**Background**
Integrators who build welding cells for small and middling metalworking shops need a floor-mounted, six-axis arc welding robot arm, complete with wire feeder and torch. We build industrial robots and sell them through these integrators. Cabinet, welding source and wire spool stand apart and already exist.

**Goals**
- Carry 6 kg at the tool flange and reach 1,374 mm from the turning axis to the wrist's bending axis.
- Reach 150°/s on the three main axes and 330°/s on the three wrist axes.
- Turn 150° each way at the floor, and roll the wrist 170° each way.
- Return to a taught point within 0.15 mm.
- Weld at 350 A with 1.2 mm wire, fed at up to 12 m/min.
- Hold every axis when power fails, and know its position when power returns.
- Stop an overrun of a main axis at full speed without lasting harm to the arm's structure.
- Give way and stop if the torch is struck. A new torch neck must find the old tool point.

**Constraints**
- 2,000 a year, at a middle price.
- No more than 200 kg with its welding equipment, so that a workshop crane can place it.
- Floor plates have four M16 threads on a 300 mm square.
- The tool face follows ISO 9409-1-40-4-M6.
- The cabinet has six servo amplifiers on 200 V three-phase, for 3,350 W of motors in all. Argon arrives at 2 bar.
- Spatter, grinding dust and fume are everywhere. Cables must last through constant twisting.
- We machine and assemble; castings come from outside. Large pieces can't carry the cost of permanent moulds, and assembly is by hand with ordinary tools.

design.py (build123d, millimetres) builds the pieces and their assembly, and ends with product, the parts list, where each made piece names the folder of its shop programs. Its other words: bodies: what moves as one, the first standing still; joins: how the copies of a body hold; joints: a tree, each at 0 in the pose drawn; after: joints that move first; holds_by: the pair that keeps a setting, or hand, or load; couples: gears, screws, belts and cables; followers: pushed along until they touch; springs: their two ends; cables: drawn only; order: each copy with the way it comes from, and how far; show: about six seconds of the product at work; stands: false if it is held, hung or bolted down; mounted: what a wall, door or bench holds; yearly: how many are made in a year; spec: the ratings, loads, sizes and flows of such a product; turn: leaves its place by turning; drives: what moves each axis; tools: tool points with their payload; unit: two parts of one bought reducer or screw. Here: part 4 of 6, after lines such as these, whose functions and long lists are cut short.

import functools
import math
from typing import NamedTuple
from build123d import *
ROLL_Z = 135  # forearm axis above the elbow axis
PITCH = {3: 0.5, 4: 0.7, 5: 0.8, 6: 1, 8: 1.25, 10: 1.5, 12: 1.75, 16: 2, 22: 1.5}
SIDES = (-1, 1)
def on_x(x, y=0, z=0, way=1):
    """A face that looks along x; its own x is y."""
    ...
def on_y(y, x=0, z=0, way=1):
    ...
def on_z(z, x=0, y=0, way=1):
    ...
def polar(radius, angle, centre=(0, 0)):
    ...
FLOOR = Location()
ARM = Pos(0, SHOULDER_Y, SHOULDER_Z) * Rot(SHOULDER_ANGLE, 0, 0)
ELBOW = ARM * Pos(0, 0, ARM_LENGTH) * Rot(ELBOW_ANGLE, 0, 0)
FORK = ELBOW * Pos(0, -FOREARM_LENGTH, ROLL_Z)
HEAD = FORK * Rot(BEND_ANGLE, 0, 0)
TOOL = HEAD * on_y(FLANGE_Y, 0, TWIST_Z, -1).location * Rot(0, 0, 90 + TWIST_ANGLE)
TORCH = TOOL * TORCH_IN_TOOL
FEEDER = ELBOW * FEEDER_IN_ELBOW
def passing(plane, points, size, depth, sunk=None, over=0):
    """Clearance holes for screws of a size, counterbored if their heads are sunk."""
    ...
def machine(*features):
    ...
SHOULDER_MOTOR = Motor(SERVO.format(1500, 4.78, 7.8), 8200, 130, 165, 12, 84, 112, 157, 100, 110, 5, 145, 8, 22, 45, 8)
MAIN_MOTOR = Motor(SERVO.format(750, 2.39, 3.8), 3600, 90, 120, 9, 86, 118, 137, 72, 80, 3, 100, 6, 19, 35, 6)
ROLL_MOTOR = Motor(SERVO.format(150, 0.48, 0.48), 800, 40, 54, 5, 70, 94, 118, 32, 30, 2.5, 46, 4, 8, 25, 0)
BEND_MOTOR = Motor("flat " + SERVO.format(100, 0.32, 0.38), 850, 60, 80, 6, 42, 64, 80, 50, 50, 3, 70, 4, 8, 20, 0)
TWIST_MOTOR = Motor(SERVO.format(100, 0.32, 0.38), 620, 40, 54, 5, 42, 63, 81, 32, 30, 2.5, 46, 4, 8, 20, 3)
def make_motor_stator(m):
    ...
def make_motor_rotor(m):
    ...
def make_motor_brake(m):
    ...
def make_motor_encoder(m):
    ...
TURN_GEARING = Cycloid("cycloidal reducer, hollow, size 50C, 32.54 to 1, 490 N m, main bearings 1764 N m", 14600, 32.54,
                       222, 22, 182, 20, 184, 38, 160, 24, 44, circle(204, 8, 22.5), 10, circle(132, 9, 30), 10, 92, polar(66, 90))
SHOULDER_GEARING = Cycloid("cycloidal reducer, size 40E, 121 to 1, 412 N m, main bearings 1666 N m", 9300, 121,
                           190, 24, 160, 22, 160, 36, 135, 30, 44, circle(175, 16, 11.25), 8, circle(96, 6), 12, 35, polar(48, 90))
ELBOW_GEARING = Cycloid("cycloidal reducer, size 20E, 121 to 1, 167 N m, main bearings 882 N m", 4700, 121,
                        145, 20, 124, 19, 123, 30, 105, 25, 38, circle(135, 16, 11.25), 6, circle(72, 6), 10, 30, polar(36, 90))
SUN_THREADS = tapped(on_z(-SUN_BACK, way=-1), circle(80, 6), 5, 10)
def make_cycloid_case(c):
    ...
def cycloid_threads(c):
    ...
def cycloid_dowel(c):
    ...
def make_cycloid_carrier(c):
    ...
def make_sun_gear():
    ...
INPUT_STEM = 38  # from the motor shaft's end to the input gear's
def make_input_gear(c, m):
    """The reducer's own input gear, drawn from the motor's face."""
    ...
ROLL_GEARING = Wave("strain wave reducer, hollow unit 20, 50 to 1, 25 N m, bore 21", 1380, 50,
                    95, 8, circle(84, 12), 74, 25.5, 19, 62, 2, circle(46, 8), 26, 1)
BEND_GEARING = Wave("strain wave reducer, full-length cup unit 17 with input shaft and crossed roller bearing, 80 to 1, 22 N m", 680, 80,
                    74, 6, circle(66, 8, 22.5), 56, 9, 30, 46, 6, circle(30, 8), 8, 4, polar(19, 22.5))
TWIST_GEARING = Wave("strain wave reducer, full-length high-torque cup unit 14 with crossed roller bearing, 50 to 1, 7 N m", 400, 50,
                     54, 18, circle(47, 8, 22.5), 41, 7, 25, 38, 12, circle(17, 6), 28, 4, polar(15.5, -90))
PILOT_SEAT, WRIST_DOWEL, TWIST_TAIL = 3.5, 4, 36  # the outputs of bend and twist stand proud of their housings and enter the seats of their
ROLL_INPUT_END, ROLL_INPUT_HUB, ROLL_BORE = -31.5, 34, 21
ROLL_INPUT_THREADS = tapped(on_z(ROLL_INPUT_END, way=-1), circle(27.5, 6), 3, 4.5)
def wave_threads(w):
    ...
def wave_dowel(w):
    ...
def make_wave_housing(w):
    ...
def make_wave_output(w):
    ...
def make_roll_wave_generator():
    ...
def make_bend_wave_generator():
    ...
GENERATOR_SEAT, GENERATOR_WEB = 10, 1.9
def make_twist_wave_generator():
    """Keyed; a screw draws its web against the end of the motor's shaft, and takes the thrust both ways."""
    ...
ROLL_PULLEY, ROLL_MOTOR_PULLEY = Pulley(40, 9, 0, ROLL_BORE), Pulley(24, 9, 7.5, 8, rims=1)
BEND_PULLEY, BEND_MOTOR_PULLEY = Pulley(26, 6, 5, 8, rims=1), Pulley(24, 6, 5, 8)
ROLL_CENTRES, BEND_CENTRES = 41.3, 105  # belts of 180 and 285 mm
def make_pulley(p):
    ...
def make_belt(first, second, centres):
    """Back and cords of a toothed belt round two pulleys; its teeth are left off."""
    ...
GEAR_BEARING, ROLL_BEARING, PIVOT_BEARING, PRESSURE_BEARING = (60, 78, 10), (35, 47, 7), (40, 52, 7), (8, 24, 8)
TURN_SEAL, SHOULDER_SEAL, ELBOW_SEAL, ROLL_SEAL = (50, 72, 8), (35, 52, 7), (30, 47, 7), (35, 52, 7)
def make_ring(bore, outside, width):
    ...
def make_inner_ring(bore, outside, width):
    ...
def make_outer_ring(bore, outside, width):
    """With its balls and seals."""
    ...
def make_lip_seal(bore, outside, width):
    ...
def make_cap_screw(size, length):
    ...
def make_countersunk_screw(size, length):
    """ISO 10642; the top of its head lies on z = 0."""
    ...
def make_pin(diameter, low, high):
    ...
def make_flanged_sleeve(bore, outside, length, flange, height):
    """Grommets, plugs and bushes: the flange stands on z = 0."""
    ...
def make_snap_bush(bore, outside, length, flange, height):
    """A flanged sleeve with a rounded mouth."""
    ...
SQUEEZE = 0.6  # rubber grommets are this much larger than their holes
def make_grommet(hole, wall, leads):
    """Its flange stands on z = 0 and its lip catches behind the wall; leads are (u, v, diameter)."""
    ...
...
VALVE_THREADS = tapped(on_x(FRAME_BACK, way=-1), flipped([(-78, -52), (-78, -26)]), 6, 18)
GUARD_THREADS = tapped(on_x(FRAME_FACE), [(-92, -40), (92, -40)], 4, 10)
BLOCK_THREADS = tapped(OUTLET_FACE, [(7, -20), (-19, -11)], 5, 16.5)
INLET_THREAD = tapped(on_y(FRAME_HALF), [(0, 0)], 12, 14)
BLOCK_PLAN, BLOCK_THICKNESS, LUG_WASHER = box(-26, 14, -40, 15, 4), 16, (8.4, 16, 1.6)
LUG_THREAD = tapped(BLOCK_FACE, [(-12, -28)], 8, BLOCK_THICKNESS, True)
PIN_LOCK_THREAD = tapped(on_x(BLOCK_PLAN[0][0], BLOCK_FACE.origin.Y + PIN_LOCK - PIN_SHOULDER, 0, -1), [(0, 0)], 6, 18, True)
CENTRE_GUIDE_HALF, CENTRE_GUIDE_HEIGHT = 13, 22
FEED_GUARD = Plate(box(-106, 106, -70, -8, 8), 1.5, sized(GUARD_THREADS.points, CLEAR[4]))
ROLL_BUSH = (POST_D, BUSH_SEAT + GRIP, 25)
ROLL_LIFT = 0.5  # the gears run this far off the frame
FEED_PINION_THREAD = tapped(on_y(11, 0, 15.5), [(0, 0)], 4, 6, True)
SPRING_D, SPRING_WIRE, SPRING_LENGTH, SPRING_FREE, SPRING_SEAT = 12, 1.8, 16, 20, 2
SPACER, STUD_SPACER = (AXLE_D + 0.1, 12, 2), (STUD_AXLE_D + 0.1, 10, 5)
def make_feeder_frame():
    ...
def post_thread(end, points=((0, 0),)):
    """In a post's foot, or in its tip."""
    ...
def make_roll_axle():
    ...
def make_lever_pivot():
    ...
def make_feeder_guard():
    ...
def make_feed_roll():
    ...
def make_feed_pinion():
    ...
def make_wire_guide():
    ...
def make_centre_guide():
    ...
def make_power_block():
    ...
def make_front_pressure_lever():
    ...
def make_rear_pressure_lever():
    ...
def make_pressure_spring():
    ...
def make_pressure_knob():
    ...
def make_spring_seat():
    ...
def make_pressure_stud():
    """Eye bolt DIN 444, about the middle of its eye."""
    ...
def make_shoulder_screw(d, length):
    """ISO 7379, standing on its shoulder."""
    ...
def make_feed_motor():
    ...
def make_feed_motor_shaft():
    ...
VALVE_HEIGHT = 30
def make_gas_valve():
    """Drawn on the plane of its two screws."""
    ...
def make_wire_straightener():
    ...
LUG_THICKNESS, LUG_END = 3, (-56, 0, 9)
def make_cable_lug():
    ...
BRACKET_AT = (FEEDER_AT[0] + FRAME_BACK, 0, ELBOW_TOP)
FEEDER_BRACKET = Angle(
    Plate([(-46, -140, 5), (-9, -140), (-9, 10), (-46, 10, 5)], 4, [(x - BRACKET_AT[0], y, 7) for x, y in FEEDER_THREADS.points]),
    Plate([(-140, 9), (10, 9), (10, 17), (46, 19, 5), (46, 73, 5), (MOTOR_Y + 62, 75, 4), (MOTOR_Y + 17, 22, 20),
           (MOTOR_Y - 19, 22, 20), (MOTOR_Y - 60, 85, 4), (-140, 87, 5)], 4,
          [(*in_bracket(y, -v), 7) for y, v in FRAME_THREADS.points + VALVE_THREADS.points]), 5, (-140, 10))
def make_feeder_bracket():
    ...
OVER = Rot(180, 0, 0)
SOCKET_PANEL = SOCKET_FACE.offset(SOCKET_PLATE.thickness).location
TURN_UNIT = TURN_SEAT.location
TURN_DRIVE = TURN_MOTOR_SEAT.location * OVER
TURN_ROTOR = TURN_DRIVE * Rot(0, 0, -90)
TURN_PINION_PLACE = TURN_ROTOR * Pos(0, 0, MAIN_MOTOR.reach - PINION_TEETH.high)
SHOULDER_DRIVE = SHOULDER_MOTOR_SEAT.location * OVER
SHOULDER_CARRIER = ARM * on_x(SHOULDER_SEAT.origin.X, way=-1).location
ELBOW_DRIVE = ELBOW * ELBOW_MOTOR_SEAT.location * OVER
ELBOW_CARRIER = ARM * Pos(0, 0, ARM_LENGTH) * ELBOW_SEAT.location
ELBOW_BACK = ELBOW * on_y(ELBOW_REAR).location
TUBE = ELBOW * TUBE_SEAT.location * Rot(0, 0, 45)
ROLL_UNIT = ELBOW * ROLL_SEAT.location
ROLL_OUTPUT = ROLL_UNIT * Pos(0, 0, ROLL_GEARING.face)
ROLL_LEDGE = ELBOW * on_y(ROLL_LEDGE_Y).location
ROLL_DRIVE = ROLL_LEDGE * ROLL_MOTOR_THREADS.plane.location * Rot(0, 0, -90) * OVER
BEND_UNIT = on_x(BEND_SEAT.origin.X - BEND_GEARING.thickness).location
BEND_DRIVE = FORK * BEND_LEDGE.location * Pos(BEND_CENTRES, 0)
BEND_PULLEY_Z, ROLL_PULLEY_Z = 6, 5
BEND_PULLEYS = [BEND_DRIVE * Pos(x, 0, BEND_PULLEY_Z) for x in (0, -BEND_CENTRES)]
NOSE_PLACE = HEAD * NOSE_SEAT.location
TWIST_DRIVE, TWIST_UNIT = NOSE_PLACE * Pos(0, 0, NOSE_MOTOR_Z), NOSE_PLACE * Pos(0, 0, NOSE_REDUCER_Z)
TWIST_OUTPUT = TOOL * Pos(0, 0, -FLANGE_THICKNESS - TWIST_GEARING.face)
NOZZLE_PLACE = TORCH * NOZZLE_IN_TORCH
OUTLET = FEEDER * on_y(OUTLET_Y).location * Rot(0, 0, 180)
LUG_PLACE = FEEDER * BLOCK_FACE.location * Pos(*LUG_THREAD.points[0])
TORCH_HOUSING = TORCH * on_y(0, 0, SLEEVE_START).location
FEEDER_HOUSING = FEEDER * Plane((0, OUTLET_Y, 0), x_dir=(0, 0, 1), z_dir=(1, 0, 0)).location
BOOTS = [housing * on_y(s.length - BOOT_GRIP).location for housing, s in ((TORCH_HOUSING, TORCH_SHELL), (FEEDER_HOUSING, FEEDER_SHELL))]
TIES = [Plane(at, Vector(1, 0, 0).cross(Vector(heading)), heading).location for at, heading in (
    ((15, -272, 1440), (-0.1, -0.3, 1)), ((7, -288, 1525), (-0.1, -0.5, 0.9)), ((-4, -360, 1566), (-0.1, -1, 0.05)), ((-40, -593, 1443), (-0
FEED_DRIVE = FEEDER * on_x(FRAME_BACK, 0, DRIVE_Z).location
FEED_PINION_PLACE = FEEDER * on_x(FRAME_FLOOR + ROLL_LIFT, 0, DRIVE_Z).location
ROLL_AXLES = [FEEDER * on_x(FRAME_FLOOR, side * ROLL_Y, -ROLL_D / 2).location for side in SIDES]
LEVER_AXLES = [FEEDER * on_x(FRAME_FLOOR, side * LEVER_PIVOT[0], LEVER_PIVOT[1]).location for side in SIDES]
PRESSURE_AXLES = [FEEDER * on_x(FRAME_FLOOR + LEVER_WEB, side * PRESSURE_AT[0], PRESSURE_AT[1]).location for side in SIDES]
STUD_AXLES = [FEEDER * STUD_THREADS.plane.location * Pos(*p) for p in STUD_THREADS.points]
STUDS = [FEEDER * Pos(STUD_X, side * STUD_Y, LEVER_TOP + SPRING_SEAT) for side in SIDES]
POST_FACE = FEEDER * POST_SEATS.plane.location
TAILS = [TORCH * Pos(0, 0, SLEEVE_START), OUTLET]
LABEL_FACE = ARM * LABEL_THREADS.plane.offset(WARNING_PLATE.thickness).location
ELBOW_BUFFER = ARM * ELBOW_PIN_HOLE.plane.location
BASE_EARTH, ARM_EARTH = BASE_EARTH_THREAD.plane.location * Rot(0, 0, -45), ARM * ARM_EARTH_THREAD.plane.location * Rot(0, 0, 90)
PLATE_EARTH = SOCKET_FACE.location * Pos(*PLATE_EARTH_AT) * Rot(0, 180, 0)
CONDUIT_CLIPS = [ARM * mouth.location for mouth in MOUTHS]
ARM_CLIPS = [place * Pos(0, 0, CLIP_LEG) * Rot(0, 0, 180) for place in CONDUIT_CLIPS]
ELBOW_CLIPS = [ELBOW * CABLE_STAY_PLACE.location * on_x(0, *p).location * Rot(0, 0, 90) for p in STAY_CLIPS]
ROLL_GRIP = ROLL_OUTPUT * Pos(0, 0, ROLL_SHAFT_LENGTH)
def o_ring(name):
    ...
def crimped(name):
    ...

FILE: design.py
def meshed(side):
    """The turn that brings a feed roll's teeth into the pinion's."""
    line = math.degrees(math.atan2(-ROLL_D / 2 - DRIVE_Z, side * ROLL_Y))
    return Rot(0, 0, line + 180 + (line * DRIVE_TEETH.teeth + 180) / FEED_TEETH.teeth)


def set_screw_place(frame, holes, length):
    return frame * holes.plane.offset(length - holes.depth).location


def socket_place(name):
    return SOCKET_PANEL * Pos(*SOCKETS[name][1])


# All are of class 12.9 and set with medium thread locker, but for the earth, lug and pin lock screws, which go in dry
SCREWS = {  # body, frame of the tapped piece, its threads, clamped thickness, length
    "Connector plate screw": ("base", FLOOR, SOCKET_PLATE_THREADS, SOCKET_PLATE.thickness, 10),
    "Cable tube screw": ("base", FLOOR, CABLE_TUBE_THREADS, TUBE_FLANGE, 10),
    "Turn carrier screw": ("base", TURN_UNIT, cycloid_threads(TURN_GEARING), DECK_TOP - DECK_UNDER, 35),
    "Base earth screw": ("base", FLOOR, BASE_EARTH_THREAD, EARTH_LUG_THICKNESS, 10),
    "Centre gear screw": ("turn gear", TURN_UNIT * Rot(0, 0, -90), SUN_THREADS, 8, 16),
    "Pinion screw": ("turn rotor", TURN_ROTOR, MAIN_MOTOR.end_thread, PINION_WASHER[2], 16),
    "Turn case screw": ("turret", FLOOR, TURN_CASE_THREADS, TURN_GEARING.thickness, 40),
    "Turn motor screw": ("turret", FLOOR, TURN_MOTOR_THREADS, MAIN_MOTOR.plate, 16),
    "Turn stop screw": ("turret", FLOOR, TURN_STOP_THREAD, 0, 25),
    "Hood screw": ("turret", FLOOR, HOOD_THREADS, COVER_FLANGE, 12),
    "Side cover screw": ("turret", FLOOR, SIDE_THREADS, SIDE_COVER.thickness, 10),
    "Battery cover screw": ("turret", FLOOR, BATTERY_THREADS, BATTERY_COVER.thickness, 10),
    "Post screw": ("turret", FLOOR, POST_THREADS, BATTERY_COVER.thickness, 10),
    "Board screw": ("turret", FLOOR, BOARD_THREADS, BATTERY_BOARD.thickness, 10),
    "Shoulder case screw": ("turret", FLOOR, SHOULDER_CASE_THREADS, SHOULDER_GEARING.thickness, 40),
    "Shoulder motor screw": ("turret", FLOOR, SHOULDER_MOTOR_THREADS, SHOULDER_MOTOR.plate, 25),
    "Shoulder gear screw": ("shoulder rotor", SHOULDER_DRIVE, SHOULDER_MOTOR.end_thread, INPUT_STEM, 50),
    "Lower hub screw": ("upper arm", SHOULDER_CARRIER, cycloid_threads(SHOULDER_GEARING), ARM_SEAT - HUB_FLOOR + WASHER[12][2], 35),
    "Upper hub screw": ("upper arm", ELBOW_CARRIER, cycloid_threads(ELBOW_GEARING), ARM_SEAT - HUB_FLOOR + WASHER[10][2], 30),
    "Arm earth screw": ("upper arm", ARM, ARM_EARTH_THREAD, EARTH_LUG_THICKNESS, 10),
    "Arm clip screw": ("upper arm", ARM, CLIP_THREADS, 2 * CLIP_LEG, 16),
    "Elbow case screw": ("elbow", ELBOW, ELBOW_CASE_THREADS, ELBOW_GEARING.thickness, 35),
    "Elbow motor screw": ("elbow", ELBOW, ELBOW_MOTOR_THREADS, MAIN_MOTOR.plate, 20),
    "Elbow gear screw": ("elbow rotor", ELBOW_DRIVE, MAIN_MOTOR.end_thread, INPUT_STEM, 50),
    "Roll case screw": ("elbow", ELBOW, ROLL_CASE_THREADS, ROLL_GEARING.thickness, 14),
    "Roll plate screw": ("elbow", ELBOW, ROLL_PLATE_THREADS, ROLL_PLATE.thickness, 12),
    "Roll motor screw": ("elbow", ROLL_LEDGE, ROLL_MOTOR_THREADS, ROLL_MOTOR.plate, 10),
    "Tube screw": ("elbow", ELBOW, TUBE_THREADS, TUBE_GRIP, 30),
    "Elbow cover screw": ("elbow", ELBOW, ELBOW_COVER_THREADS, COVER_FLANGE, 12),
    "Lead stay screw": ("elbow", ELBOW, LEAD_STAY_THREADS, COVER_FLANGE + LEAD_STAY.thickness, 16),
    "Cable stay screw": ("elbow", ELBOW, CABLE_STAY_THREADS, STAY_SPACER[2] + CABLE_STAY.foot.thickness, 16),
    "Harness duct screw": ("elbow", ELBOW, HARNESS_THREADS, HARNESS_SHALLOW + HARNESS_LID.thickness, 25),
    "Harness lid screw": ("elbow", ELBOW * HARNESS_DUCT.location, LID_THREADS, HARNESS_LID.thickness, 10),
    "Feeder bracket screw": ("elbow", ELBOW, FEEDER_THREADS, FEEDER_BRACKET.foot.thickness, 16),
    "Feeder frame screw": ("elbow", FEEDER, FRAME_THREADS, FEEDER_BRACKET.leg.thickness, 20),
    "Valve screw": ("elbow", FEEDER, VALVE_THREADS, FEEDER_BRACKET.leg.thickness + VALVE_HEIGHT, 50),
    "Feed motor screw": ("elbow", FEED_DRIVE, FEED_MOTOR_THREADS, 5, 12),
    "Post foot screw": ("elbow", POST_FACE, post_thread(POST_FOOT, POST_SEATS.points), FRAME_WEB + POST_FOOT + POST_WASHER[2], 12),
    "Roll screw": ("elbow", POST_FACE, post_thread(ROLL_AXLE, POST_SEATS.points[:2]), POST_WASHER[2], 12),
    "Lever screw": ("elbow", POST_FACE, post_thread(LEVER_POST, POST_SEATS.points[2:]), POST_WASHER[2], 12),
    "Guard screw": ("elbow", FEEDER, GUARD_THREADS, FEED_GUARD.thickness, 10),
    "Centre guide screw": ("elbow", FEEDER, CENTRE_GUIDE_THREADS, CENTRE_GUIDE_HEIGHT, 30),
    "Power block screw": ("elbow", FEEDER, BLOCK_THREADS, BLOCK_THICKNESS - 6, 25),
    "Pin lock screw": ("elbow", FEEDER, PIN_LOCK_THREAD, 2, 20),
    "Lug screw": ("elbow", FEEDER, LUG_THREAD, LUG_THICKNESS + LUG_WASHER[2], 20),
    "Roll pulley screw": ("roll input", ROLL_UNIT, ROLL_INPUT_THREADS, ROLL_PULLEY.length, 16),
    "Roll shaft screw": ("forearm", ROLL_UNIT, wave_threads(ROLL_GEARING), ROLL_SHAFT_FLANGE, 16),
    "Roll flange screw": ("forearm", ROLL_OUTPUT, ROLL_SHAFT_THREADS, 8, 16),
    "Fork screw": ("forearm", FORK, FORK_THREADS, ROLL_FLANGE_LENGTH - ROLL_FLANGE_NECK, 20),
    "Bend case screw": ("forearm", FORK, BEND_CASE_THREADS, BEND_GEARING.thickness, 12),
    "Bend plate screw": ("forearm", FORK, BEND_PLATE_THREADS, BEND_PLATE.thickness, 10),
    "Bend motor screw": ("forearm", FORK * BEND_LEDGE.location, BEND_MOTOR_THREADS, BEND_MOTOR.plate, 10),
    "Pivot screw": ("forearm", FORK, PIVOT_THREADS, PIVOT_HOLES.depth, 10),
    "Right cover screw": ("forearm", FORK, RIGHT_COVER_THREADS, COVER_FLANGE, 10),
    "Left cover screw": ("forearm", FORK, LEFT_COVER_THREADS, COVER_FLANGE, 10),
    "Head screw": ("wrist", HEAD * BEND_UNIT, wave_threads(BEND_GEARING), HEAD_WEB, 16),
    "Nose screw": ("wrist", HEAD, NOSE_THREADS, NOSE_RIM, 10),
    "Twist motor screw": ("wrist", NOSE_PLACE, TWIST_MOTOR_THREADS, TWIST_MOTOR.plate, 12),
    "Twist case screw": ("wrist", NOSE_PLACE, TWIST_CASE_THREADS, TWIST_GEARING.thickness, 25),
    "Generator screw": ("twist rotor", TWIST_DRIVE, TWIST_MOTOR.end_thread, GENERATOR_WEB, 8),
    "Tool flange screw": ("tool", TWIST_OUTPUT, wave_threads(TWIST_GEARING), 4, 10),
    "Adapter screw": ("tool", TOOL, FLANGE_THREADS, 17, 25),
    "Torch bracket screw": ("tool", TOOL, BRACKET_THREADS, 50, 60),
    "Upper sensor screw": ("tool", TORCH, SENSOR_TOP_THREADS, 11, 20),
    "Lower sensor screw": ("tool", TORCH, SENSOR_FOOT_THREADS, 26, 35),
    "Clamp screw": ("tool", TORCH, CLAMP_THREADS, CAP_END + CLAMP_GAP, 35),
}


def screws(name):
    _, frame, holes, grip, length = SCREWS[name]
    return [frame * holes.plane.location * Pos(*p, grip) * make_cap_screw(holes.d, length) for p in holes.points]


DOWELS = {  # body, the piece that it stands in, its frame, its holes, length
    "Turn dowel": ("base", "Turn reducer carrier", TURN_UNIT, cycloid_dowel(TURN_GEARING), 20),
    "Shoulder dowel": ("upper arm", "Shoulder reducer carrier", SHOULDER_CARRIER, cycloid_dowel(SHOULDER_GEARING), 20),
    "Elbow dowel": ("upper arm", "Elbow reducer carrier", ELBOW_CARRIER, cycloid_dowel(ELBOW_GEARING), 20),
    "Tube dowel": ("elbow", "Elbow housing", ELBOW, TUBE_DOWEL, 10),
    "Roll flange dowel": ("forearm", "Roll shaft", ROLL_OUTPUT, ROLL_SHAFT_DOWEL, 10),
    "Fork dowel": ("forearm", "Wrist fork", FORK, FORK_DOWEL, 10),
    "Bend dowel": ("wrist", "Bend reducer output", HEAD * BEND_UNIT, wave_dowel(BEND_GEARING), 10),
    "Nose dowel": ("wrist", "Wrist head", HEAD, NOSE_DOWEL, 8),
    "Twist dowel": ("tool", "Twist reducer output", TWIST_OUTPUT, wave_dowel(TWIST_GEARING), 10),
    "Adapter dowel": ("tool", "Torch adapter", TOOL, ADAPTER_DOWELS, 10),
    "Upper sensor dowel": ("tool", "Shock sensor", TORCH, SENSOR_TOP_DOWELS, 10),
    "Lower sensor dowel": ("tool", "Shock sensor", TORCH, SENSOR_FOOT_DOWELS, 10),
    "Clamp dowel": ("tool", "Torch clamp", TORCH, CLAMP_KEY, 10),
    "Neck dowel": ("tool", "Neck collar", TORCH, NECK_KEY, 6),
}
# Dowels are m6 and pressed in. These two would be pressed through a crossed roller bearing, so they are h8, slide in, and are shut in between blind holes
SLIDING_DOWELS, DOWEL_PLAY = ("Bend dowel", "Twist dowel"), 0.01


def dowels(name):
    *_, frame, holes, length = DOWELS[name]
    d = holes.d - DOWEL_PLAY if name in SLIDING_DOWELS else holes.d
    return [frame * holes.plane.location * Pos(*p, -holes.depth) * make_pin(d, 0, length) for p in holes.points]


def make_roll_pulley():
    """Its collar centres it on the hub of the wave generator."""
    with BuildPart() as pulley:
        add(make_pulley(ROLL_PULLEY))
        add(Pos(0, 0, -PILOT_SEAT) * make_ring(ROLL_INPUT_HUB, ROLL_INPUT_HUB + 6, PILOT_SEAT))
        machine(passing(on_z(ROLL_PULLEY.length), ROLL_INPUT_THREADS.points, 3, ROLL_PULLEY.length))
    return pulley.part


if __name__ == "__main__":
    nipple, earth_lug, wrist_cover = make_grease_nipple(), make_earth_lug(), make_wrist_cover()
    stator, rotor, brake, encoder = (make(MAIN_MOTOR) for make in (make_motor_stator, make_motor_rotor, make_motor_brake, make_motor_encoder))
    post_washer = make_ring(*POST_WASHER)
    feed_roll, tapping_screw, spacer = make_feed_roll(), make_tapping_screw(), make_ring(*SPACER)
    nut_drop = Pos(0, 0, -SOCKET_PLATE.thickness - SOCKET_NUT)
    assembly = Compound(children=[
        FLOOR * make_base(),  # Base-1
        SOCKET_FACE.location * make_connector_plate(),  # Connector plate-1
        socket_place("Motor socket") * make_socket(SOCKETS["Motor socket"][0]),  # Motor socket-1
        socket_place("Signal socket") * make_socket(SOCKETS["Signal socket"][0]),  # Signal socket-1
        socket_place("Gas coupling") * make_socket(SOCKETS["Gas coupling"][0]),  # Gas coupling-1
        socket_place("Welding terminal") * make_socket(SOCKETS["Welding terminal"][0]),  # Welding terminal-1
        socket_place("Grease outlet") * make_socket(SOCKETS["Grease outlet"][0]),  # Grease outlet-1
        socket_place("Motor socket") * nut_drop * make_socket_nut(SOCKETS["Motor socket"][0]),  # Motor socket nut-1
        socket_place("Signal socket") * nut_drop * make_socket_nut(SOCKETS["Signal socket"][0]),  # Signal socket nut-1
        socket_place("Gas coupling") * nut_drop * make_socket_nut(SOCKETS["Gas coupling"][0]),  # Gas coupling nut-1
        socket_place("Welding terminal") * nut_drop * make_socket_nut(SOCKETS["Welding terminal"][0]),  # Welding terminal nut-1
        socket_place("Grease outlet") * nut_drop * make_socket_nut(SOCKETS["Grease outlet"][0]),  # Grease outlet nut-1
        Pos(0, 0, DECK_UNDER) * make_cable_tube(),  # Cable tube-1
        Pos(0, 0, DECK_UNDER - TUBE_FLANGE) * OVER * make_snap_bush(*TUBE_BUSH),  # Tube bush-1
        Pos(0, 0, DECK_UNDER + TUBE_LENGTH) * make_snap_bush(*TUBE_BUSH),  # Tube bush-2

        Pos(0, 0, GRIP_Z) * make_cable_grip(TUBE_BORE, GRIP_LENGTH, TUBE_LINES.values()),  # Harness grip-1
        Pos(0, TURN_STOP_RADIUS) * make_turn_stop_pin(),  # Turn stop pin-1
        Pos(0, TURN_STOP_RADIUS, DUCT_TOP) * make_turn_buffer(),  # Turn buffer-1
        *[seat.location * make_bumper() for seat in BUMPER_SEATS],  # Shoulder bumper
        ELBOW_BUFFER * make_stop_buffer(),  # Stop buffer-1
        ELBOW_BUFFER * make_elbow_stop_pin(),  # Elbow stop pin-1
        *[place * earth_lug for place in (BASE_EARTH, ARM_EARTH, PLATE_EARTH)],  # Earth lug
        SOCKET_PANEL * Pos(*PLATE_EARTH_AT) * make_cap_screw(5, 12),  # Plate earth screw-1
        PLATE_EARTH * Pos(0, 0, EARTH_LUG_THICKNESS) * make_nut(*NUT[5]),  # Plate earth nut-1
        o_ring("Deck O-ring"),  # Deck O-ring-1
        o_ring("Cable tube O-ring"),  # Cable tube O-ring-1
        o_ring("Turn motor O-ring"),  # Turn motor O-ring-1
        o_ring("Turn case O-ring"),  # Turn case O-ring-1
        o_ring("Shoulder case O-ring"),  # Shoulder case O-ring-1
        o_ring("Elbow case O-ring"),  # Elbow case O-ring-1
        o_ring("Lower hub O-ring"),  # Lower hub O-ring-1
        o_ring("Upper hub O-ring"),  # Upper hub O-ring-1

        FLOOR * make_turret(),  # Turret-1
        TURN_UNIT * make_cycloid_case(TURN_GEARING),  # Turn reducer case-1
        TURN_UNIT * make_cycloid_carrier(TURN_GEARING),  # Turn reducer carrier-1
        TURN_UNIT * Rot(0, 0, -90) * make_sun_gear(),  # Turn reducer input gear-1
        Pos(0, 0, GEAR_Z) * Rot(0, 0, 90) * make_centre_gear(),  # Centre gear-1
        Pos(0, 0, GEAR_Z + 20) * make_inner_ring(*GEAR_BEARING),  # Gear bearing inner ring-1
        Pos(0, 0, GEAR_Z + 20) * make_outer_ring(*GEAR_BEARING),  # Gear bearing outer ring-1
        Pos(0, 0, TURN_SEAL_Z + TURN_SEAL[2]) * OVER * make_lip_seal(*TURN_SEAL),  # Turn seal-1
        TURN_DRIVE * stator,  # Turn motor stator-1
        TURN_ROTOR * rotor,  # Turn motor rotor-1
        TURN_DRIVE * brake,  # Turn motor brake-1
        TURN_DRIVE * encoder,  # Turn motor encoder-1
        TURN_PINION_PLACE * make_turn_pinion(),  # Turn pinion-1
        set_screw_place(TURN_PINION_PLACE, PINION_THREAD, 6) * make_pin(4, -6, 0),  # Hub set screw-1
        TURN_ROTOR * Pos(0, 0, MAIN_MOTOR.reach) * make_ring(*PINION_WASHER),  # Pinion washer-1
        Pos(0, 0, HOOD_Z) * make_motor_hood(),  # Motor hood-1
        SIDE_FACE.location * make_side_cover(),  # Side cover-1
        BATTERY_FACE.location * make_battery_cover(),  # Battery cover-1
        *[BATTERY_FACE.location * Pos(*p, -BOARD_POST) * make_board_post() for p in BOARD_POINTS],  # Board post
        BOARD_THREADS.plane.location * make_battery_board(),  # Battery board-1
        BATTERY_FACE.location * OVER * make_cell_pack(),  # Back-up cells-1
        *[seat.location * make_lifting_eye() for seat in EYE_SEATS],  # Lifting eye
        *[TURN_PORTS.plane.location * Pos(*p) * nipple for p in TURN_PORTS.points],  # Grease nipple
        *[place * nipple for place in (SHOULDER_NIPPLE.location, ELBOW * ELBOW_NIPPLE.location)],  # Grease nipple
        *[ARM * HUB_PORTS.plane.location * Pos(*p) * make_grease_plug() for p in HUB_PORTS.points],  # Grease plug
        CONDUIT_PORT.location * make_gland(CONDUIT_GLAND),  # Conduit gland-1
        ELBOW * ELBOW_GLAND.location * make_conduit_knee(),  # Conduit knee-1
        ELBOW * HARNESS_DUCT.location * Pos(HARNESS_RUN, 0) * make_nut(CONDUIT_GLAND.thread, 36, LOCKNUT),  # Gland locknut-1
        WELD_PORT.location * make_gland(WELD_GLAND),  # Welding cable gland-1
        LEAD_PORT.location * make_gland(LEAD_GLAND),  # Lead gland-1
        ELBOW_BACK * Pos(*STAY_HOLE, COVER_FLANGE + LEAD_STAY.thickness) * make_grommet(GROMMET_D, LEAD_STAY.thickness, [(0, 0, MOTOR_LEAD_D)]),  # Lead grommet-1

        SHOULDER_SEAT.location * make_cycloid_case(SHOULDER_GEARING),  # Shoulder reducer case-1
        SHOULDER_CARRIER * make_cycloid_carrier(SHOULDER_GEARING),  # Shoulder reducer carrier-1
        SHOULDER_DRIVE * make_input_gear(SHOULDER_GEARING, SHOULDER_MOTOR),  # Shoulder reducer input gear-1
        SHOULDER_SEAT.offset(-40.5).location * make_lip_seal(*SHOULDER_SEAL),  # Shoulder seal-1
        SHOULDER_DRIVE * make_motor_stator(SHOULDER_MOTOR),  # Shoulder motor stator-1
        SHOULDER_DRIVE * make_motor_rotor(SHOULDER_MOTOR),  # Shoulder motor rotor-1
        SHOULDER_DRIVE * make_motor_brake(SHOULDER_MOTOR),  # Shoulder motor brake-1
        SHOULDER_DRIVE * make_motor_encoder(SHOULDER_MOTOR),  # Shoulder motor encoder-1
        ARM * make_upper_arm(),  # Upper arm-1
        *[ARM * LOWER_HUB_SEAT.location * Pos(*p) * make_ring(*WASHER[12]) for p in SHOULDER_GEARING.face_points],  # Lower hub washer
        *[ARM * UPPER_HUB_SEAT.location * Pos(*p) * make_ring(*WASHER[10]) for p in ELBOW_GEARING.face_points],  # Upper hub washer
        ARM * LABEL_THREADS.plane.location * make_warning_plate(),  # Warning plate-1
        *[place * make_clip(CONDUIT_D) for place in CONDUIT_CLIPS],  # Conduit clip
        *[place * make_clip(WELD_CABLE_D) for place in ARM_CLIPS + ELBOW_CLIPS],  # Cable clip
        *[place * Pos(0, 0, CLIP_LEG) * make_cap_screw(CLIP_SCREW, 10) for place in ELBOW_CLIPS],  # Stay clip screw
        *[place * OVER * Pos(0, 0, CABLE_STAY.leg.thickness) * make_nut(*NUT[CLIP_SCREW]) for place in ELBOW_CLIPS],  # Stay clip nut

        ELBOW * make_elbow_housing(),  # Elbow housing-1
        ELBOW * ELBOW_SEAT.location * make_cycloid_case(ELBOW_GEARING),  # Elbow reducer case-1
        ELBOW_CARRIER * make_cycloid_carrier(ELBOW_GEARING),  # Elbow reducer carrier-1
        ELBOW_DRIVE * make_input_gear(ELBOW_GEARING, MAIN_MOTOR),  # Elbow reducer input gear-1
        ELBOW * ELBOW_SEAT.offset(-35.5).location * make_lip_seal(*ELBOW_SEAL),  # Elbow seal-1
        ELBOW_DRIVE * stator,  # Elbow motor stator-1
        ELBOW_DRIVE * rotor,  # Elbow motor rotor-1
        ELBOW_DRIVE * brake,  # Elbow motor brake-1
        ELBOW_DRIVE * encoder,  # Elbow motor encoder-1
        ELBOW_BACK * make_elbow_cover(),  # Elbow cover-1
        ELBOW_BACK * Pos(*COVER_GROMMET_AT, ELBOW_COVER_HEIGHT) * make_grommet(COVER_GROMMET_D, COVER_WALL, COVER_LEADS.values()),  # Cover grommet-1
        ELBOW_BACK * Pos(0, 0, COVER_FLANGE) * make_lead_stay(),  # Lead stay-1
        ELBOW * CABLE_STAY_PLACE.location * make_cable_stay(),  # Cable stay-1
        ELBOW * HARNESS_DUCT.location * make_harness_duct(),  # Harness duct-1
        ELBOW * (-HARNESS_DUCT).location * make_harness_lid(),  # Harness lid-1
        *[ELBOW * CABLE_STAY_THREADS.plane.location * Pos(*p) * make_ring(*STAY_SPACER) for p in CABLE_STAY_THREADS.points],  # Stay spacer

        ROLL_UNIT * make_wave_housing(ROLL_GEARING),  # Roll reducer housing-1
        ROLL_UNIT * make_wave_output(ROLL_GEARING),  # Roll reducer output-1
        ROLL_UNIT * make_roll_wave_generator(),  # Roll reducer wave generator-1
        ROLL_UNIT * ROLL_INPUT_THREADS.plane.location * make_roll_pulley(),  # Roll pulley-1
        ROLL_UNIT * Pos(0, 0, ROLL_INPUT_END - ROLL_PULLEY.length / 2) * Rot(0, 0, ROLL_MOTOR_ANGLE) * make_belt(ROLL_PULLEY, ROLL_MOTOR_PULLEY, ROLL_CENTRES),  # Roll belt-1
        ROLL_LEDGE * make_roll_motor_plate(),  # Roll motor plate-1
        ROLL_DRIVE * make_motor_stator(ROLL_MOTOR),  # Roll motor stator-1
        ROLL_DRIVE * make_motor_rotor(ROLL_MOTOR),  # Roll motor rotor-1
        ROLL_DRIVE * make_motor_brake(ROLL_MOTOR),  # Roll motor brake-1
        ROLL_DRIVE * make_motor_encoder(ROLL_MOTOR),  # Roll motor encoder-1
        ROLL_DRIVE * Pos(0, 0, ROLL_PULLEY_Z) * make_pulley(ROLL_MOTOR_PULLEY),  # Roll drive pulley-1
        set_screw_place(ROLL_DRIVE * Pos(0, 0, ROLL_PULLEY_Z), ROLL_MOTOR_PULLEY.set_screw, 4) * make_pin(3, -4, 0),  # Pulley set screw-1
        TUBE * make_forearm_tube(),  # Forearm tube-1
        ROLL_OUTPUT * make_roll_shaft(),  # Roll shaft-1
        ROLL_OUTPUT * make_cable_liner(),  # Cable liner-1
        ROLL_OUTPUT * Pos(0, 0, LINER_END) * make_ring(*SHAFT_LINER),  # Shaft liner-1
        ROLL_GRIP * make_cable_grip(LINER_BORE, 12, [(0, side * WRIST_LEAD_Z, WRIST_LEAD_D) for side in SIDES]),  # Wrist lead grip-1
        TUBE * Pos(0, 0, ROLL_BEARING_Z) * make_inner_ring(*ROLL_BEARING),  # Roll bearing inner ring-1
        TUBE * Pos(0, 0, ROLL_BEARING_Z) * make_outer_ring(*ROLL_BEARING),  # Roll bearing outer ring-1
        TUBE * Pos(0, 0, TUBE_END - 1) * OVER * make_lip_seal(*ROLL_SEAL),  # Roll seal-1
        FORK * on_y(FORK_END + ROLL_FLANGE_LENGTH, way=-1).location * make_roll_flange(),  # Roll flange-1

        FORK * make_wrist_fork(),  # Wrist fork-1
        FORK * on_y(FORK_WALL).location * make_flanged_sleeve(0, FORK_ACCESS + SQUEEZE, 12, FORK_ACCESS + 4, 1.5),  # Fork plug-1
        *[FORK * on_x(side * FORK_HALF, way=side).location * wrist_cover for side in SIDES],  # Wrist cover
        FORK * BEND_UNIT * make_wave_housing(BEND_GEARING),  # Bend reducer housing-1
        HEAD * BEND_UNIT * make_wave_output(BEND_GEARING),  # Bend reducer output-1
        FORK * BEND_UNIT * make_bend_wave_generator(),  # Bend reducer wave generator-1
        FORK * BEND_LEDGE.location * make_bend_motor_plate(),  # Bend motor plate-1
        BEND_DRIVE * make_motor_stator(BEND_MOTOR),  # Bend motor stator-1
        BEND_DRIVE * make_motor_rotor(BEND_MOTOR),  # Bend motor rotor-1
        BEND_DRIVE * make_motor_brake(BEND_MOTOR),  # Bend motor brake-1
        BEND_DRIVE * make_motor_encoder(BEND_MOTOR),  # Bend motor encoder-1
        BEND_PULLEYS[0] * make_pulley(BEND_MOTOR_PULLEY),  # Bend drive pulley-1
        BEND_PULLEYS[1] * make_pulley(BEND_PULLEY),  # Bend pulley-1
        *[set_screw_place(place, BEND_PULLEY.set_screw, 4) * make_pin(3, -4, 0) for place in BEND_PULLEYS],  # Pulley set screw
        BEND_PULLEYS[1] * Pos(0, 0, (BEND_PULLEY.hub + BEND_PULLEY.length) / 2) * make_belt(BEND_PULLEY, BEND_MOTOR_PULLEY, BEND_CENTRES),  # Bend belt-1
        FORK * on_x(FORK_HALF, way=-1).location * make_wrist_pivot(),  # Wrist pivot-1
        FORK * on_x(BARREL_RIGHT - 7.5, way=-1).location * make_snap_bush(*PIVOT_BUSH),  # Pivot bush-1
        FORK * on_x(BARREL_RIGHT - 7.5).location * make_inner_ring(*PIVOT_BEARING),  # Pivot bearing inner ring-1
        HEAD * on_x(BARREL_RIGHT - 7.5).location * make_outer_ring(*PIVOT_BEARING),  # Pivot bearing outer ring-1

        HEAD * make_wrist_head(),  # Wrist head-1
        HEAD * PLUG_SEAT.location * make_flanged_sleeve(0, PLUG_D + 0.1, 6, 28, 1.5),  # Head plug-1
        NOSE_PLACE * make_wrist_nose(),  # Wrist nose-1
        TWIST_DRIVE * make_motor_stator(TWIST_MOTOR),  # Twist motor stator-1
        TWIST_DRIVE * make_motor_rotor(TWIST_MOTOR),  # Twist motor rotor-1
        TWIST_DRIVE * make_motor_brake(TWIST_MOTOR),  # Twist motor brake-1
        TWIST_DRIVE * make_motor_encoder(TWIST_MOTOR),  # Twist motor encoder-1
        TWIST_UNIT * make_wave_housing(TWIST_GEARING),  # Twist reducer housing-1
        TWIST_OUTPUT * make_wave_output(TWIST_GEARING),  # Twist reducer output-1
        TWIST_UNIT * make_twist_wave_generator(),  # Twist reducer wave generator-1
        TOOL * make_tool_flange(),  # Tool flange-1

        TOOL * Pos(*FLANGE_PIN[0], -6) * make_pin(6, 0, 12),  # Flange pin-1
        TOOL * make_torch_adapter(),  # Torch adapter-1
        TOOL * make_torch_bracket(),  # Torch bracket-1
        TORCH * make_shock_sensor(),  # Shock sensor-1
        TORCH * make_torch_clamp(),  # Torch clamp-1
        TORCH * make_clamp_cap(),  # Clamp cap-1
        TORCH * make_torch_body(),  # Torch body-1
        TORCH * make_torch_sleeve(),  # Torch sleeve-1
        TORCH * make_torch_neck(),  # Torch neck-1
        TORCH * make_neck_jacket(),  # Neck jacket-1
        TORCH * make_neck_collar(),  # Neck collar-1
        o_ring("Neck O-ring"),  # Neck O-ring-1
        TORCH * make_neck_nut(),  # Neck nut-1
        TORCH * make_nut_cap(),  # Nut cap-1
        NOZZLE_PLACE * make_gas_diffuser(),  # Gas diffuser-1
        NOZZLE_PLACE * make_nozzle_insulator(),  # Nozzle insulator-1
        NOZZLE_PLACE * Pos(0, 0, DIFFUSER_END) * make_contact_tip(),  # Contact tip-1
        NOZZLE_PLACE * make_gas_nozzle(),  # Gas nozzle-1
        TORCH_HOUSING * make_torch_housing_front(),  # Torch housing front-1
        TORCH_HOUSING * make_torch_housing_back(),  # Torch housing back-1
        *[TORCH_HOUSING * Pos(*p, SHELL_GRIP) * tapping_screw for p in TORCH_SHELL.screws],  # Housing screw

        ELBOW * Pos(BRACKET_AT) * make_feeder_bracket(),  # Feeder bracket-1
        FEEDER * make_feeder_frame(),  # Feeder frame-1
        FEED_DRIVE * make_feed_motor(),  # Feed motor-1
        FEED_DRIVE * make_feed_motor_shaft(),  # Feed motor shaft-1
        FEED_PINION_PLACE * make_feed_pinion(),  # Feed pinion-1
        set_screw_place(FEED_PINION_PLACE, FEED_PINION_THREAD, 6) * make_pin(4, -6, 0),  # Pinion set screw-1
        *[place * Pos(0, 0, ROLL_LIFT) * meshed(side) * feed_roll for place, side in zip(ROLL_AXLES, SIDES)],  # Feed roll
        *[place * make_ring(*ROLL_BUSH) for place in ROLL_AXLES],  # Roll bush
        *[place * make_roll_axle() for place in ROLL_AXLES],  # Roll axle
        *[place * make_lever_pivot() for place in LEVER_AXLES],  # Lever pivot
        *[place * OVER * Pos(0, 0, FRAME_WEB) * post_washer for place in ROLL_AXLES + LEVER_AXLES],  # Post washer
        *[place * Pos(0, 0, ROLL_AXLE) * post_washer for place in ROLL_AXLES],  # Post washer
        *[place * Pos(0, 0, LEVER_POST) * post_washer for place in LEVER_AXLES],  # Post washer
        FEEDER * make_front_pressure_lever(),  # Front pressure lever-1
        FEEDER * make_rear_pressure_lever(),  # Rear pressure lever-1
        *[place * make_shoulder_screw(AXLE_D, LEVER_AXLE) for place in PRESSURE_AXLES],  # Lever axle
        *[place * Pos(0, 0, LEVER_AXLE - SPACER[2]) * spacer for place in PRESSURE_AXLES],  # Axle spacer
        *[place * spacer for place in PRESSURE_AXLES],  # Axle spacer
        *[place * Pos(0, 0, SPACER[2]) * make_inner_ring(*PRESSURE_BEARING) for place in PRESSURE_AXLES],  # Pressure bearing inner ring
        *[place * Pos(0, 0, SPACER[2]) * make_outer_ring(*PRESSURE_BEARING) for place in PRESSURE_AXLES],  # Pressure bearing outer ring
        *[place * make_ring(*STUD_WASHER) for place in STUD_AXLES],  # Stud washer
        *[place * Pos(0, 0, STUD_WASHER[2]) * make_ring(*STUD_SPACER) for place in STUD_AXLES],  # Stud spacer
        *[place * Pos(0, 0, STUD_WASHER[2]) * make_shoulder_screw(STUD_AXLE_D, LEVER_AXLE) for place in STUD_AXLES],  # Stud axle
        *[FEEDER * Pos(STUD_X, *p) * make_pressure_stud() for p in STUD_THREADS.points],  # Pressure stud
        *[place * Pos(0, 0, -SPRING_SEAT) * make_spring_seat() for place in STUDS],  # Spring seat
        *[place * make_pressure_spring() for place in STUDS],  # Pressure spring
        *[place * Pos(0, 0, SPRING_LENGTH) * make_pressure_knob() for place in STUDS],  # Pressure knob
        *[FEEDER * on_y(y).location * make_wire_guide() for y in (-GUIDE_START - GUIDE_LENGTH, GUIDE_START)],  # Wire guide
        FEEDER * make_centre_guide(),  # Centre guide-1
        FEEDER * on_x(FRAME_FACE).location * make_feeder_guard(),  # Feeder guard-1
        FEEDER * VALVE_THREADS.plane.offset(FEEDER_BRACKET.leg.thickness).location * make_gas_valve(),  # Gas valve-1
        FEEDER * INLET_THREAD.plane.location * make_wire_straightener(),  # Wire straightener-1
        FEEDER * make_power_block(),  # Power block-1
        LUG_PLACE * make_cable_lug(),  # Cable lug-1
        LUG_PLACE * Pos(0, 0, LUG_THICKNESS) * make_ring(*LUG_WASHER),  # Lug washer-1
        OUTLET * make_power_pin(),  # Power pin-1
        OUTLET * GAS_PORT.plane.location * make_hose_barb(),  # Hose barb-1
        SUMP_THREAD.plane.location * make_hose_barb(),  # Hose barb-2
        FEEDER_HOUSING * make_feeder_housing_front(),  # Feeder housing front-1
        FEEDER_HOUSING * make_feeder_housing_back(),  # Feeder housing back-1
        *[FEEDER_HOUSING * Pos(*p, SHELL_GRIP) * tapping_screw for p in FEEDER_SHELL.screws],  # Housing screw
        *crimped("Torch cable gas tube"),  # Torch cable gas tube
        *crimped("Torch cable strands"),  # Torch cable strands
        *crimped("Gas tube ring"),  # Gas tube ring
        *crimped("Cable ferrule"),  # Cable ferrule
        *[place * make_cable_boot() for place in BOOTS],  # Cable boot

        *screws("Connector plate screw"),  # Connector plate screw

        *screws("Cable tube screw"),  # Cable tube screw
        *screws("Turn carrier screw"),  # Turn carrier screw
        *screws("Base earth screw"),  # Base earth screw
        *screws("Centre gear screw"),  # Centre gear screw
        *screws("Pinion screw"),  # Pinion screw
        *screws("Turn case screw"),  # Turn case screw
        *screws("Turn motor screw"),  # Turn motor screw
        *screws("Turn stop screw"),  # Turn stop screw
        *screws("Hood screw"),  # Hood screw
        *screws("Side cover screw"),  # Side cover screw
        *screws("Battery cover screw"),  # Battery cover screw
        *screws("Post screw"),  # Post screw
        *screws("Board screw"),  # Board screw
        *screws("Shoulder case screw"),  # Shoulder case screw
        *screws("Shoulder motor screw"),  # Shoulder motor screw
        *screws("Shoulder gear screw"),  # Shoulder gear screw
        *screws("Lower hub screw"),  # Lower hub screw
        *screws("Upper hub screw"),  # Upper hub screw
        *[LABEL_FACE * Pos(*p) * make_countersunk_screw(LABEL_THREADS.d, LABEL_SCREW) for p in LABEL_THREADS.points],  # Warning plate screw
        *screws("Arm earth screw"),  # Arm earth screw
        *screws("Arm clip screw"),  # Arm clip screw
        *screws("Elbow case screw"),  # Elbow case screw
        *screws("Elbow motor screw"),  # Elbow motor screw
        *screws("Elbow gear screw"),  # Elbow gear screw
        *screws("Roll case screw"),  # Roll case screw
        *screws("Roll plate screw"),  # Roll plate screw
        *screws("Roll motor screw"),  # Roll motor screw
        *screws("Tube screw"),  # Tube screw
        *screws("Elbow cover screw"),  # Elbow cover screw
        *screws("Lead stay screw"),  # Lead stay screw
        *screws("Cable stay screw"),  # Cable stay screw
        *screws("Harness duct screw"),  # Harness duct screw
        *screws("Harness lid screw"),  # Harness lid screw
        *screws("Feeder bracket screw"),  # Feeder bracket screw
        *screws("Feeder frame screw"),  # Feeder frame screw
        *screws("Valve screw"),  # Valve screw
        *screws("Feed motor screw"),  # Feed motor screw
        *screws("Post foot screw"),  # Post foot screw
        *screws("Roll screw"),  # Roll screw
        *screws("Lever screw"),  # Lever screw
        *screws("Guard screw"),  # Guard screw
        *screws("Centre guide screw"),  # Centre guide screw
        *screws("Power block screw"),  # Power block screw
        *screws("Pin lock screw"),  # Pin lock screw
        *screws("Lug screw"),  # Lug screw
        *screws("Roll pulley screw"),  # Roll pulley screw
        *screws("Roll shaft screw"),  # Roll shaft screw
        *screws("Roll flange screw"),  # Roll flange screw
        *screws("Fork screw"),  # Fork screw
        *screws("Bend case screw"),  # Bend case screw
        *screws("Bend plate screw"),  # Bend plate screw
        *screws("Bend motor screw"),  # Bend motor screw
        *screws("Pivot screw"),  # Pivot screw
        *screws("Right cover screw"),  # Right cover screw
        *screws("Left cover screw"),  # Left cover screw
        *screws("Head screw"),  # Head screw
        *screws("Nose screw"),  # Nose screw
        *screws("Twist motor screw"),  # Twist motor screw
        *screws("Twist case screw"),  # Twist case screw
        *screws("Generator screw"),  # Generator screw
        *screws("Tool flange screw"),  # Tool flange screw
        *screws("Adapter screw"),  # Adapter screw
        *screws("Torch bracket screw"),  # Torch bracket screw
        *screws("Upper sensor screw"),  # Upper sensor screw
        *screws("Lower sensor screw"),  # Lower sensor screw
        *screws("Clamp screw"),  # Clamp screw
        *dowels("Turn dowel"),  # Turn dowel
        *dowels("Shoulder dowel"),  # Shoulder dowel
        *dowels("Elbow dowel"),  # Elbow dowel
        *dowels("Tube dowel"),  # Tube dowel
        *dowels("Fork dowel"),  # Fork dowel
        *dowels("Nose dowel"),  # Nose dowel
        *dowels("Roll flange dowel"),  # Roll flange dowel
        *dowels("Bend dowel"),  # Bend dowel
        *dowels("Twist dowel"),  # Twist dowel
        *dowels("Adapter dowel"),  # Adapter dowel
        *dowels("Upper sensor dowel"),  # Upper sensor dowel
        *dowels("Lower sensor dowel"),  # Lower sensor dowel
        *dowels("Clamp dowel"),  # Clamp dowel
        *dowels("Neck dowel"),  # Neck dowel
    ])

# ---------------------------------------------------------------- the product

PALE, DARK, BLACK, RED = "#c4c4c2 paint", "#3c4048 paint", "#1c1d20 paint", "#8c2a35 plastic"
X, Y, Z = Vector(1, 0, 0), Vector(0, 1, 0), Vector(0, 0, 1)


def spot(frame, point=(0, 0, 0)):
    return [round(v, 4) for v in (frame * Pos(point)).position]


def shift(frame, move):
    return [round(v, 4) for v in (frame * Pos(move)).position - frame.position]


def way(frame, direction=Z):
    return [round(v, 7) for v in ((frame * Pos(direction)).position - frame.position).normalized()]


def made(name, material, finish, threads=()):
    return {name: {"folder": name.lower().replace(" ", "_"), "material": material, "finish": finish, **({"threads": threads} if threads else {})}}


def bought(name, sold_as, material, finish, grams, threads=(), **more):
    return {name: {"bought": sold_as, "material": material, "finish": finish, "grams": round(grams, 1), **({"threads": threads} if threads else {}), **more}}


def thread(male, d, start, end, pitch=None, frame=FLOOR):
    return [{"male": male, "d": d, "pitch": pitch or PITCH[d], "from": spot(frame, (0, 0, start)), "to": spot(frame, (0, 0, end))}]


def motor_pieces(axis, m):
    return (bought(f"{axis} motor stator", m.name, "steel", BLACK, 0.56 * m.grams)
            | bought(f"{axis} motor rotor", m.name, "steel", "bright steel", 0.24 * m.grams, m.end_thread.threads() if m.key else ())
            | bought(f"{axis} motor brake", m.name, "steel", BLACK, 0.16 * m.grams)
            | bought(f"{axis} motor encoder", m.name, "aluminium", "#2b2c30 paint", 0.04 * m.grams))


def cycloid_pieces(axis, c, input_share, input_threads=()):
    return (bought(f"{axis} reducer case", c.name, "alloy steel", PALE if c is ELBOW_GEARING else DARK, 0.34 * c.grams)
            | bought(f"{axis} reducer carrier", c.name, "alloy steel", "grey steel", (0.66 - input_share) * c.grams, cycloid_threads(c).threads())
            | bought(f"{axis} reducer input gear", c.name, "alloy steel", "bright steel", input_share * c.grams, input_threads))


def wave_pieces(axis, w, input_share, input_threads=()):
    return (bought(f"{axis} reducer housing", w.name, "alloy steel", "grey steel", (0.74 - input_share) * w.grams)
            | bought(f"{axis} reducer output", w.name, "bearing steel", "bright steel", 0.26 * w.grams, wave_threads(w).threads())
            | bought(f"{axis} reducer wave generator", w.name, "alloy steel", "bright steel", input_share * w.grams, input_threads))


def bearing_pieces(name, number, size, grams):
    sold_as = "sealed ball bearing {} 2RS, {} x {} x {}".format(number, *size)
    return (bought(f"{name} bearing inner ring", sold_as, "bearing steel", "ground steel", 0.35 * grams)
            | bought(f"{name} bearing outer ring", sold_as, "bearing steel", "ground steel", 0.65 * grams))


def seal_piece(name, size, grams):
    return bought(f"{name} seal", "rotary shaft seal {} x {} x {}, type A, FKM".format(*size), "rubber FKM", "black rubber", grams)


def gland_piece(name, sold_as, g, grams):
    return bought(name, sold_as, "PA6", "black plastic", grams, thread(True, g.thread, -g.length, 0, GLAND_PITCH))


def axle_piece(name, d, length, grams):
    size, threaded, *_ = SHOULDER_SCREW[d]
    return bought(name, f"shoulder screw ISO7379 {d} x {length}, M{size}, hardened", "alloy steel", "blackened steel", grams, thread(True, size, -threaded, 0))


def dowel_piece(name):
    *_, holes, length = DOWELS[name]
    if name in SLIDING_DOWELS:
        return bought(name, f"parallel pin ISO2338 {holes.d} h8 x {length}", "steel", "bright steel", 1)
    return {name: {"bought": f"ISO2338 {holes.d}x{length}"}}


def one(*names):
    return [f"{name}-1" for name in names]


def several(name, count, first=1):
    return [f"{name}-{k}" for k in range(first, first + count)]


def screw_copies(name):
    return several(name, len(SCREWS[name][2].points))


def dowel_copies(name):
    return several(name, len(DOWELS[name][3].points))


def motor_case(axis):
    return one(f"{axis} motor stator", f"{axis} motor brake", f"{axis} motor encoder")


def motor(axis):
    return motor_case(axis) + one(f"{axis} motor rotor")


def cycloid(axis):
    return one(f"{axis} reducer case", f"{axis} reducer carrier", f"{axis} reducer input gear")


def wave(axis):
    return one(f"{axis} reducer housing", f"{axis} reducer output", f"{axis} reducer wave generator")


def bearing(name, k=1):
    return [f"{name} bearing inner ring-{k}", f"{name} bearing outer ring-{k}"]


def hinge(name, on, moves, frame, axis=Z, limits=None, now=0):
    joint = {"name": name, "type": "hinge", "on": on, "moves": moves, "at": spot(frame), "axis": way(frame, axis)}
    return joint | ({"range": [limit - now for limit in limits]} if limits else {})


def drive(joint, rated, peak, speed):
    return {"joint": joint, "by": one(f"{joint.title()} motor stator", f"{joint.title()} motor rotor"), "rated": rated, "peak": peak, "speed": speed,
            "brake": True}


def put(copies, frame=None, direction=Z, travel=60):
    copies = [copies if copies[0] == "@" or copies[-1].isdigit() else f"{copies}-1"] if isinstance(copies, str) else copies
    return {"put": copies} | ({} if frame is None else {"from": way(frame, direction), "travel": travel})


def tighten(name, travel=None):
    _, frame, holes, _, length = SCREWS[name]
    return put(screw_copies(name), frame * holes.plane.location, Z, travel or length + 40)


def pin(name):
    *_, frame, holes, _ = DOWELS[name]
    return put(dowel_copies(name), frame * holes.plane.location, Z, 30)


def group(name, steps, frame, direction=Z, travel=100):
    return {"group": name, "steps": steps}, put(f"@{name}", frame, direction, travel)


def crimp_steps(k):
    order = ("Torch cable gas tube", "Gas tube ring", "Torch cable strands", "Cable ferrule", "Cable boot")
    return [put(f"{name}-{k}", TAILS[k - 1], -Z) for name in order]


def cable(d, *runs, finish="black rubber"):
    """Runs of (body, frame, points); a point is (x, y, z), or that and the cable's direction there."""
    stations = [(body, Vector(spot(frame, p[:3])), way(frame, p[3:]) if p[3:] else None) for body, frame, points in runs for p in points]
    through = []
    for k, (body, at, direction) in enumerate(stations):
        a, b = at - stations[max(k - 1, 0)][1], stations[min(k + 1, len(stations) - 1)][1] - at
        tangent = a * b.length ** 2 + b * a.length ** 2 if a.length and b.length else a + b
        through.append([body, list(at), direction or list(tangent.normalized())])
    return {"d": d, "finish": finish, "through": through}


def rounded(d, *corners):
    """A cable's way along straights, with a bend of a little over three diameters' radius at each corner."""
    points = [Vector(c[:3]) for c in corners]
    ways = [(b - a).normalized() for a, b in zip(points, points[1:])]
    stations = [(*points[0], *ways[0])]
    for at, before, after in zip(points[1:], ways, ways[1:]):
        back = 3.2 * d * math.tan(math.radians(before.get_angle(after) / 2))
        stations += [(*(at - before * back), *before), (*(at + after * back), *after)]
    return [*stations, (*points[-1], *ways[-1])]


def behind_socket(name, u, v, run):
    return [tuple(spot(socket_place(name), (u, v, -SOCKET_DEPTH - depth))) for depth in (0, run)]


def through_turn(line, *onward, finish="black rubber"):
    """A line lies still from its socket to the grip. Above that it is loose for 0.6 m, up the tube and round a loop in the turret, to take the twist."""
    (x, y, d), (socket, under, top, loop, end) = TUBE_LINES[line], TURN_WAYS[line]
    return cable(d, ("base", FLOOR, rounded(d, *behind_socket(*socket), *under, (x, y, under[-1][2]), (x, y, GRIP_Z + GRIP_LENGTH))),
                 ("turret", FLOOR, rounded(d, (x, y, DECK_UNDER + TUBE_LENGTH), (x, y, top), *loop, *end)), *onward, finish=finish)


def into_port(port, u, v, run):
    return [tuple(port.from_local_coords((u, v, z))) for z in (-TURRET_WALL - run, CONDUIT_GLAND.height / 4)]


def through_clips(body, d, places, heading):
    return [(body, place, [(*clip_axis(d), 0, heading, 0)]) for place in places]


def on_bow(angle, across, x):
    return (x, *polar(BOW_RADIUS + across, angle, BOW_CENTRE))


def on_board(u, v=0):
    return (*BOARD_THREADS.plane.from_local_coords((u, v, BATTERY_BOARD.thickness)), 1, 0, 0)


def through_duct(across, u, v):
    """From the conduit's end to its place u, v in the knee's thread, side by side with the others along the duct, and in through the port."""
    middle, under = (HARNESS_SHALLOW - HARNESS_WALL) / 2, ELBOW_GLAND.to_local_coords(HARNESS_DUCT.from_local_coords((HARNESS_RUN + u, v, 0)))
    knee = [(KNEE_RADIUS + 1, under.Y, KNEE_HEIGHT - under.X, -1, 0, 0), (under.X, under.Y, KNEE_HEIGHT - KNEE_RADIUS, 0, 0, -1)]
    run = [(HARNESS_RUN + u, v, -2, 0, 0, 1), (HARNESS_RUN - 19, 0.6 * across, 13, -1, 0, 0), (HARNESS_STEP - 8, across, middle, -1, 0, 0),
           (28, 0.9 * across, middle, -1, 0, 0), (u / 2 - 2, 0.6 * across, HARNESS_SHALLOW + ELBOW_WALL + 4, -0.3, 0, 1)]
    return [(*spot(plane.location, p[:3]), *way(plane.location, p[3:])) for plane, points in ((ELBOW_GLAND, knee), (HARNESS_DUCT, run)) for p in points]


def out_of_elbow(lead):
    u, v, _ = COVER_LEADS[lead]
    return (COVER_GROMMET_AT[0] + u, ELBOW_REAR + ELBOW_COVER_HEIGHT, -COVER_GROMMET_AT[1] - v, 0, 1, 0)


def through_ties(beside):
    return [("elbow", tie, [(beside, 0, 0, 0, 0, 1)]) for tie in TIES]


def through_forearm(side, *place):
    """A wrist lead is loose for 0.6 m, round a loop in the elbow and down the roll shaft to its grip."""
    z, loop = side * WRIST_LEAD_Z, WRIST_LOOPS[side > 0]
    return (("elbow", ELBOW, [*through_duct(*place), *rounded(WRIST_LEAD_D, *loop, *[(0, y, ROLL_Z + z) for y in (loop[-1][1], ROLL_LEDGE_Y)])]),
            ("forearm", FORK, [(0, y, z, 0, -1, 0) for y in (FORK_END + ROLL_FLANGE_NECK, FORK_END)]))


TURN_WAYS = {  # socket, with the place on it and the straight behind it; corners under the deck; top of the riser; corners of the loop; its end
    "welding": (("Welding terminal", 0, 0, 30), [(8, 80, 19)], 270, [(174, 51, 235), (91, -172, 286)], into_port(WELD_PORT, 0, 0, 32)),
    "arm": (("Motor socket", -4, 12, 30), [(-12, 80, 25)], 257, [(1, -185, 239), (89, -131, 213), (117, -32, 229)], into_port(CONDUIT_PORT, -6, 0, 36)),
    "signal": (("Signal socket", 0, 0, 20), [(51, 156, 42), (14, 80, 40)], 255, [(136, 87, 190), (136, -31, 208), (29, -62, 294)],
               into_port(CONDUIT_PORT, 6, -5, 28)),
    "gas": (("Gas coupling", 0, 0, 30), [(1, 80, 36)], 250, [(123, 74, 249), (161, -30, 207), (64, -50, 204)], into_port(CONDUIT_PORT, 6, 5, 21)),
    "earth": (("Motor socket", 16, -1, 30), [(6, 80, 52)], 251, [(97, 101, 219), (127, -32, 203), (28, -44, 204)], into_port(CONDUIT_PORT, -1, 10, 23)),
    "shoulder motor": (("Motor socket", -12, -2, 30), [(-16, 80, 42)], 240, [(-29, -10, 259), (-27, -219, 308), (73, -147, 303)],
                       [tuple(LEAD_PORT.offset(z).origin) for z in (-108, LEAD_GLAND.height)]),
    "turn motor": (("Motor socket", 6, 0, 30), [(-5, 80, 45)], 248, [(-52, 30, 256), (-58, 158, 242), (86, 169, 241), (90, 97, 265)],
                   [(x, TURN_CENTRES, 322) for x in (82, MAIN_MOTOR.flange / 2)]),
}
ENCODER_LEAD_D = 5
ENCODER_WAYS = [  # place in the conduit's port, and corners
    ((11, 0), [(13, 16, 262), (50, 50, 268), *[(x, TURN_CENTRES - 10, 322) for x in (68, MAIN_MOTOR.flange / 2)]]),  # to the turn motor's socket
    ((-5, 9.5), [(-10, -72, 237), *[spot(LEAD_PORT.location, (0, (MOTOR_LEAD_D + ENCODER_LEAD_D) / 2, z)) for z in (-88, -32)]]),  # to the shoulder motor's lead
]
WRIST_LOOPS = [[(-31, -20, 142), (-41, 34, 150)], [(-27, -16, 160), (-34, 30, 167)]]
CONDUIT_LOOP = [("turret", CONDUIT_PORT.location, [(0, 0, CONDUIT_GLAND.height / 4, 0, 0, 1), (0, 0, CONDUIT_GLAND.height, 0, 0, 1)]),
                ("turret", FLOOR, [(-200, -104, 287, -0.45, -0.55, 0.7)]), ("upper arm", ARM, [(-158, 39, 31, 0.7, 0.3, 0.6)]),
                *through_clips("upper arm", CONDUIT_D, CONDUIT_CLIPS[:1], -1)]
CHAFE_SLEEVE = [(*WELD_PORT.offset(WELD_GLAND.height).origin, -1, 0, 0), (-165, -145, 248, -0.55, -0.8, -0.15), (-190, -215, 246, -0.15, -0.95, 0.25)]
LEAD_BESIDE, TIE_D = (TORCH_CABLE_D + SWITCH_LEAD_D) / 2, 2  # ties bind the collision switch's lead to the torch cable
TIE_LOOP = [(*polar(LEAD_BESIDE + TIE_D / 2, 90 * k, (SWITCH_LEAD_D / 2, 0)), 0, *polar(1, 90 * k + 90), 0) for k in range(5)]
# Under the wrist cover the twist motor's lead makes a loose turn round the bend axis, which winds and unwinds with the head
PIVOT_COIL = [(x, *polar(r, 90 * k)) for k, (x, r) in enumerate(((54.5, 22), (54.5, 21), (54.5, 19), (53, 16), (44, 10), (28, 5)), 1)]
BOOT_END = (60, 358, 1066, 0.15, 0.4, -0.9)
LEVERS = ((1, "Front pressure lever"), (2, "Rear pressure lever"))
BODIES = {
    "base": [],
    "turret": one("Turret", "Turn reducer case", "Gear bearing outer ring", "Turn seal", "Motor hood", "Side cover", "Battery cover", "Battery board",
                  "Back-up cells", "Conduit gland", "Shoulder reducer case", "Shoulder seal", "Welding cable gland", "Lead gland",
                  "Turn motor O-ring", "Turn case O-ring", "Shoulder case O-ring")
    + motor_case("Turn") + motor_case("Shoulder") + several("Board post", 4) + several("Grease nipple", 2)
    + several("Shoulder bumper", 2) + several("Lifting eye", 2),
    "turn gear": one("Turn reducer input gear", "Centre gear", "Gear bearing inner ring"),
    "turn rotor": one("Turn motor rotor", "Turn pinion", "Pinion washer", "Hub set screw"),
    "shoulder rotor": one("Shoulder motor rotor", "Shoulder reducer input gear"),
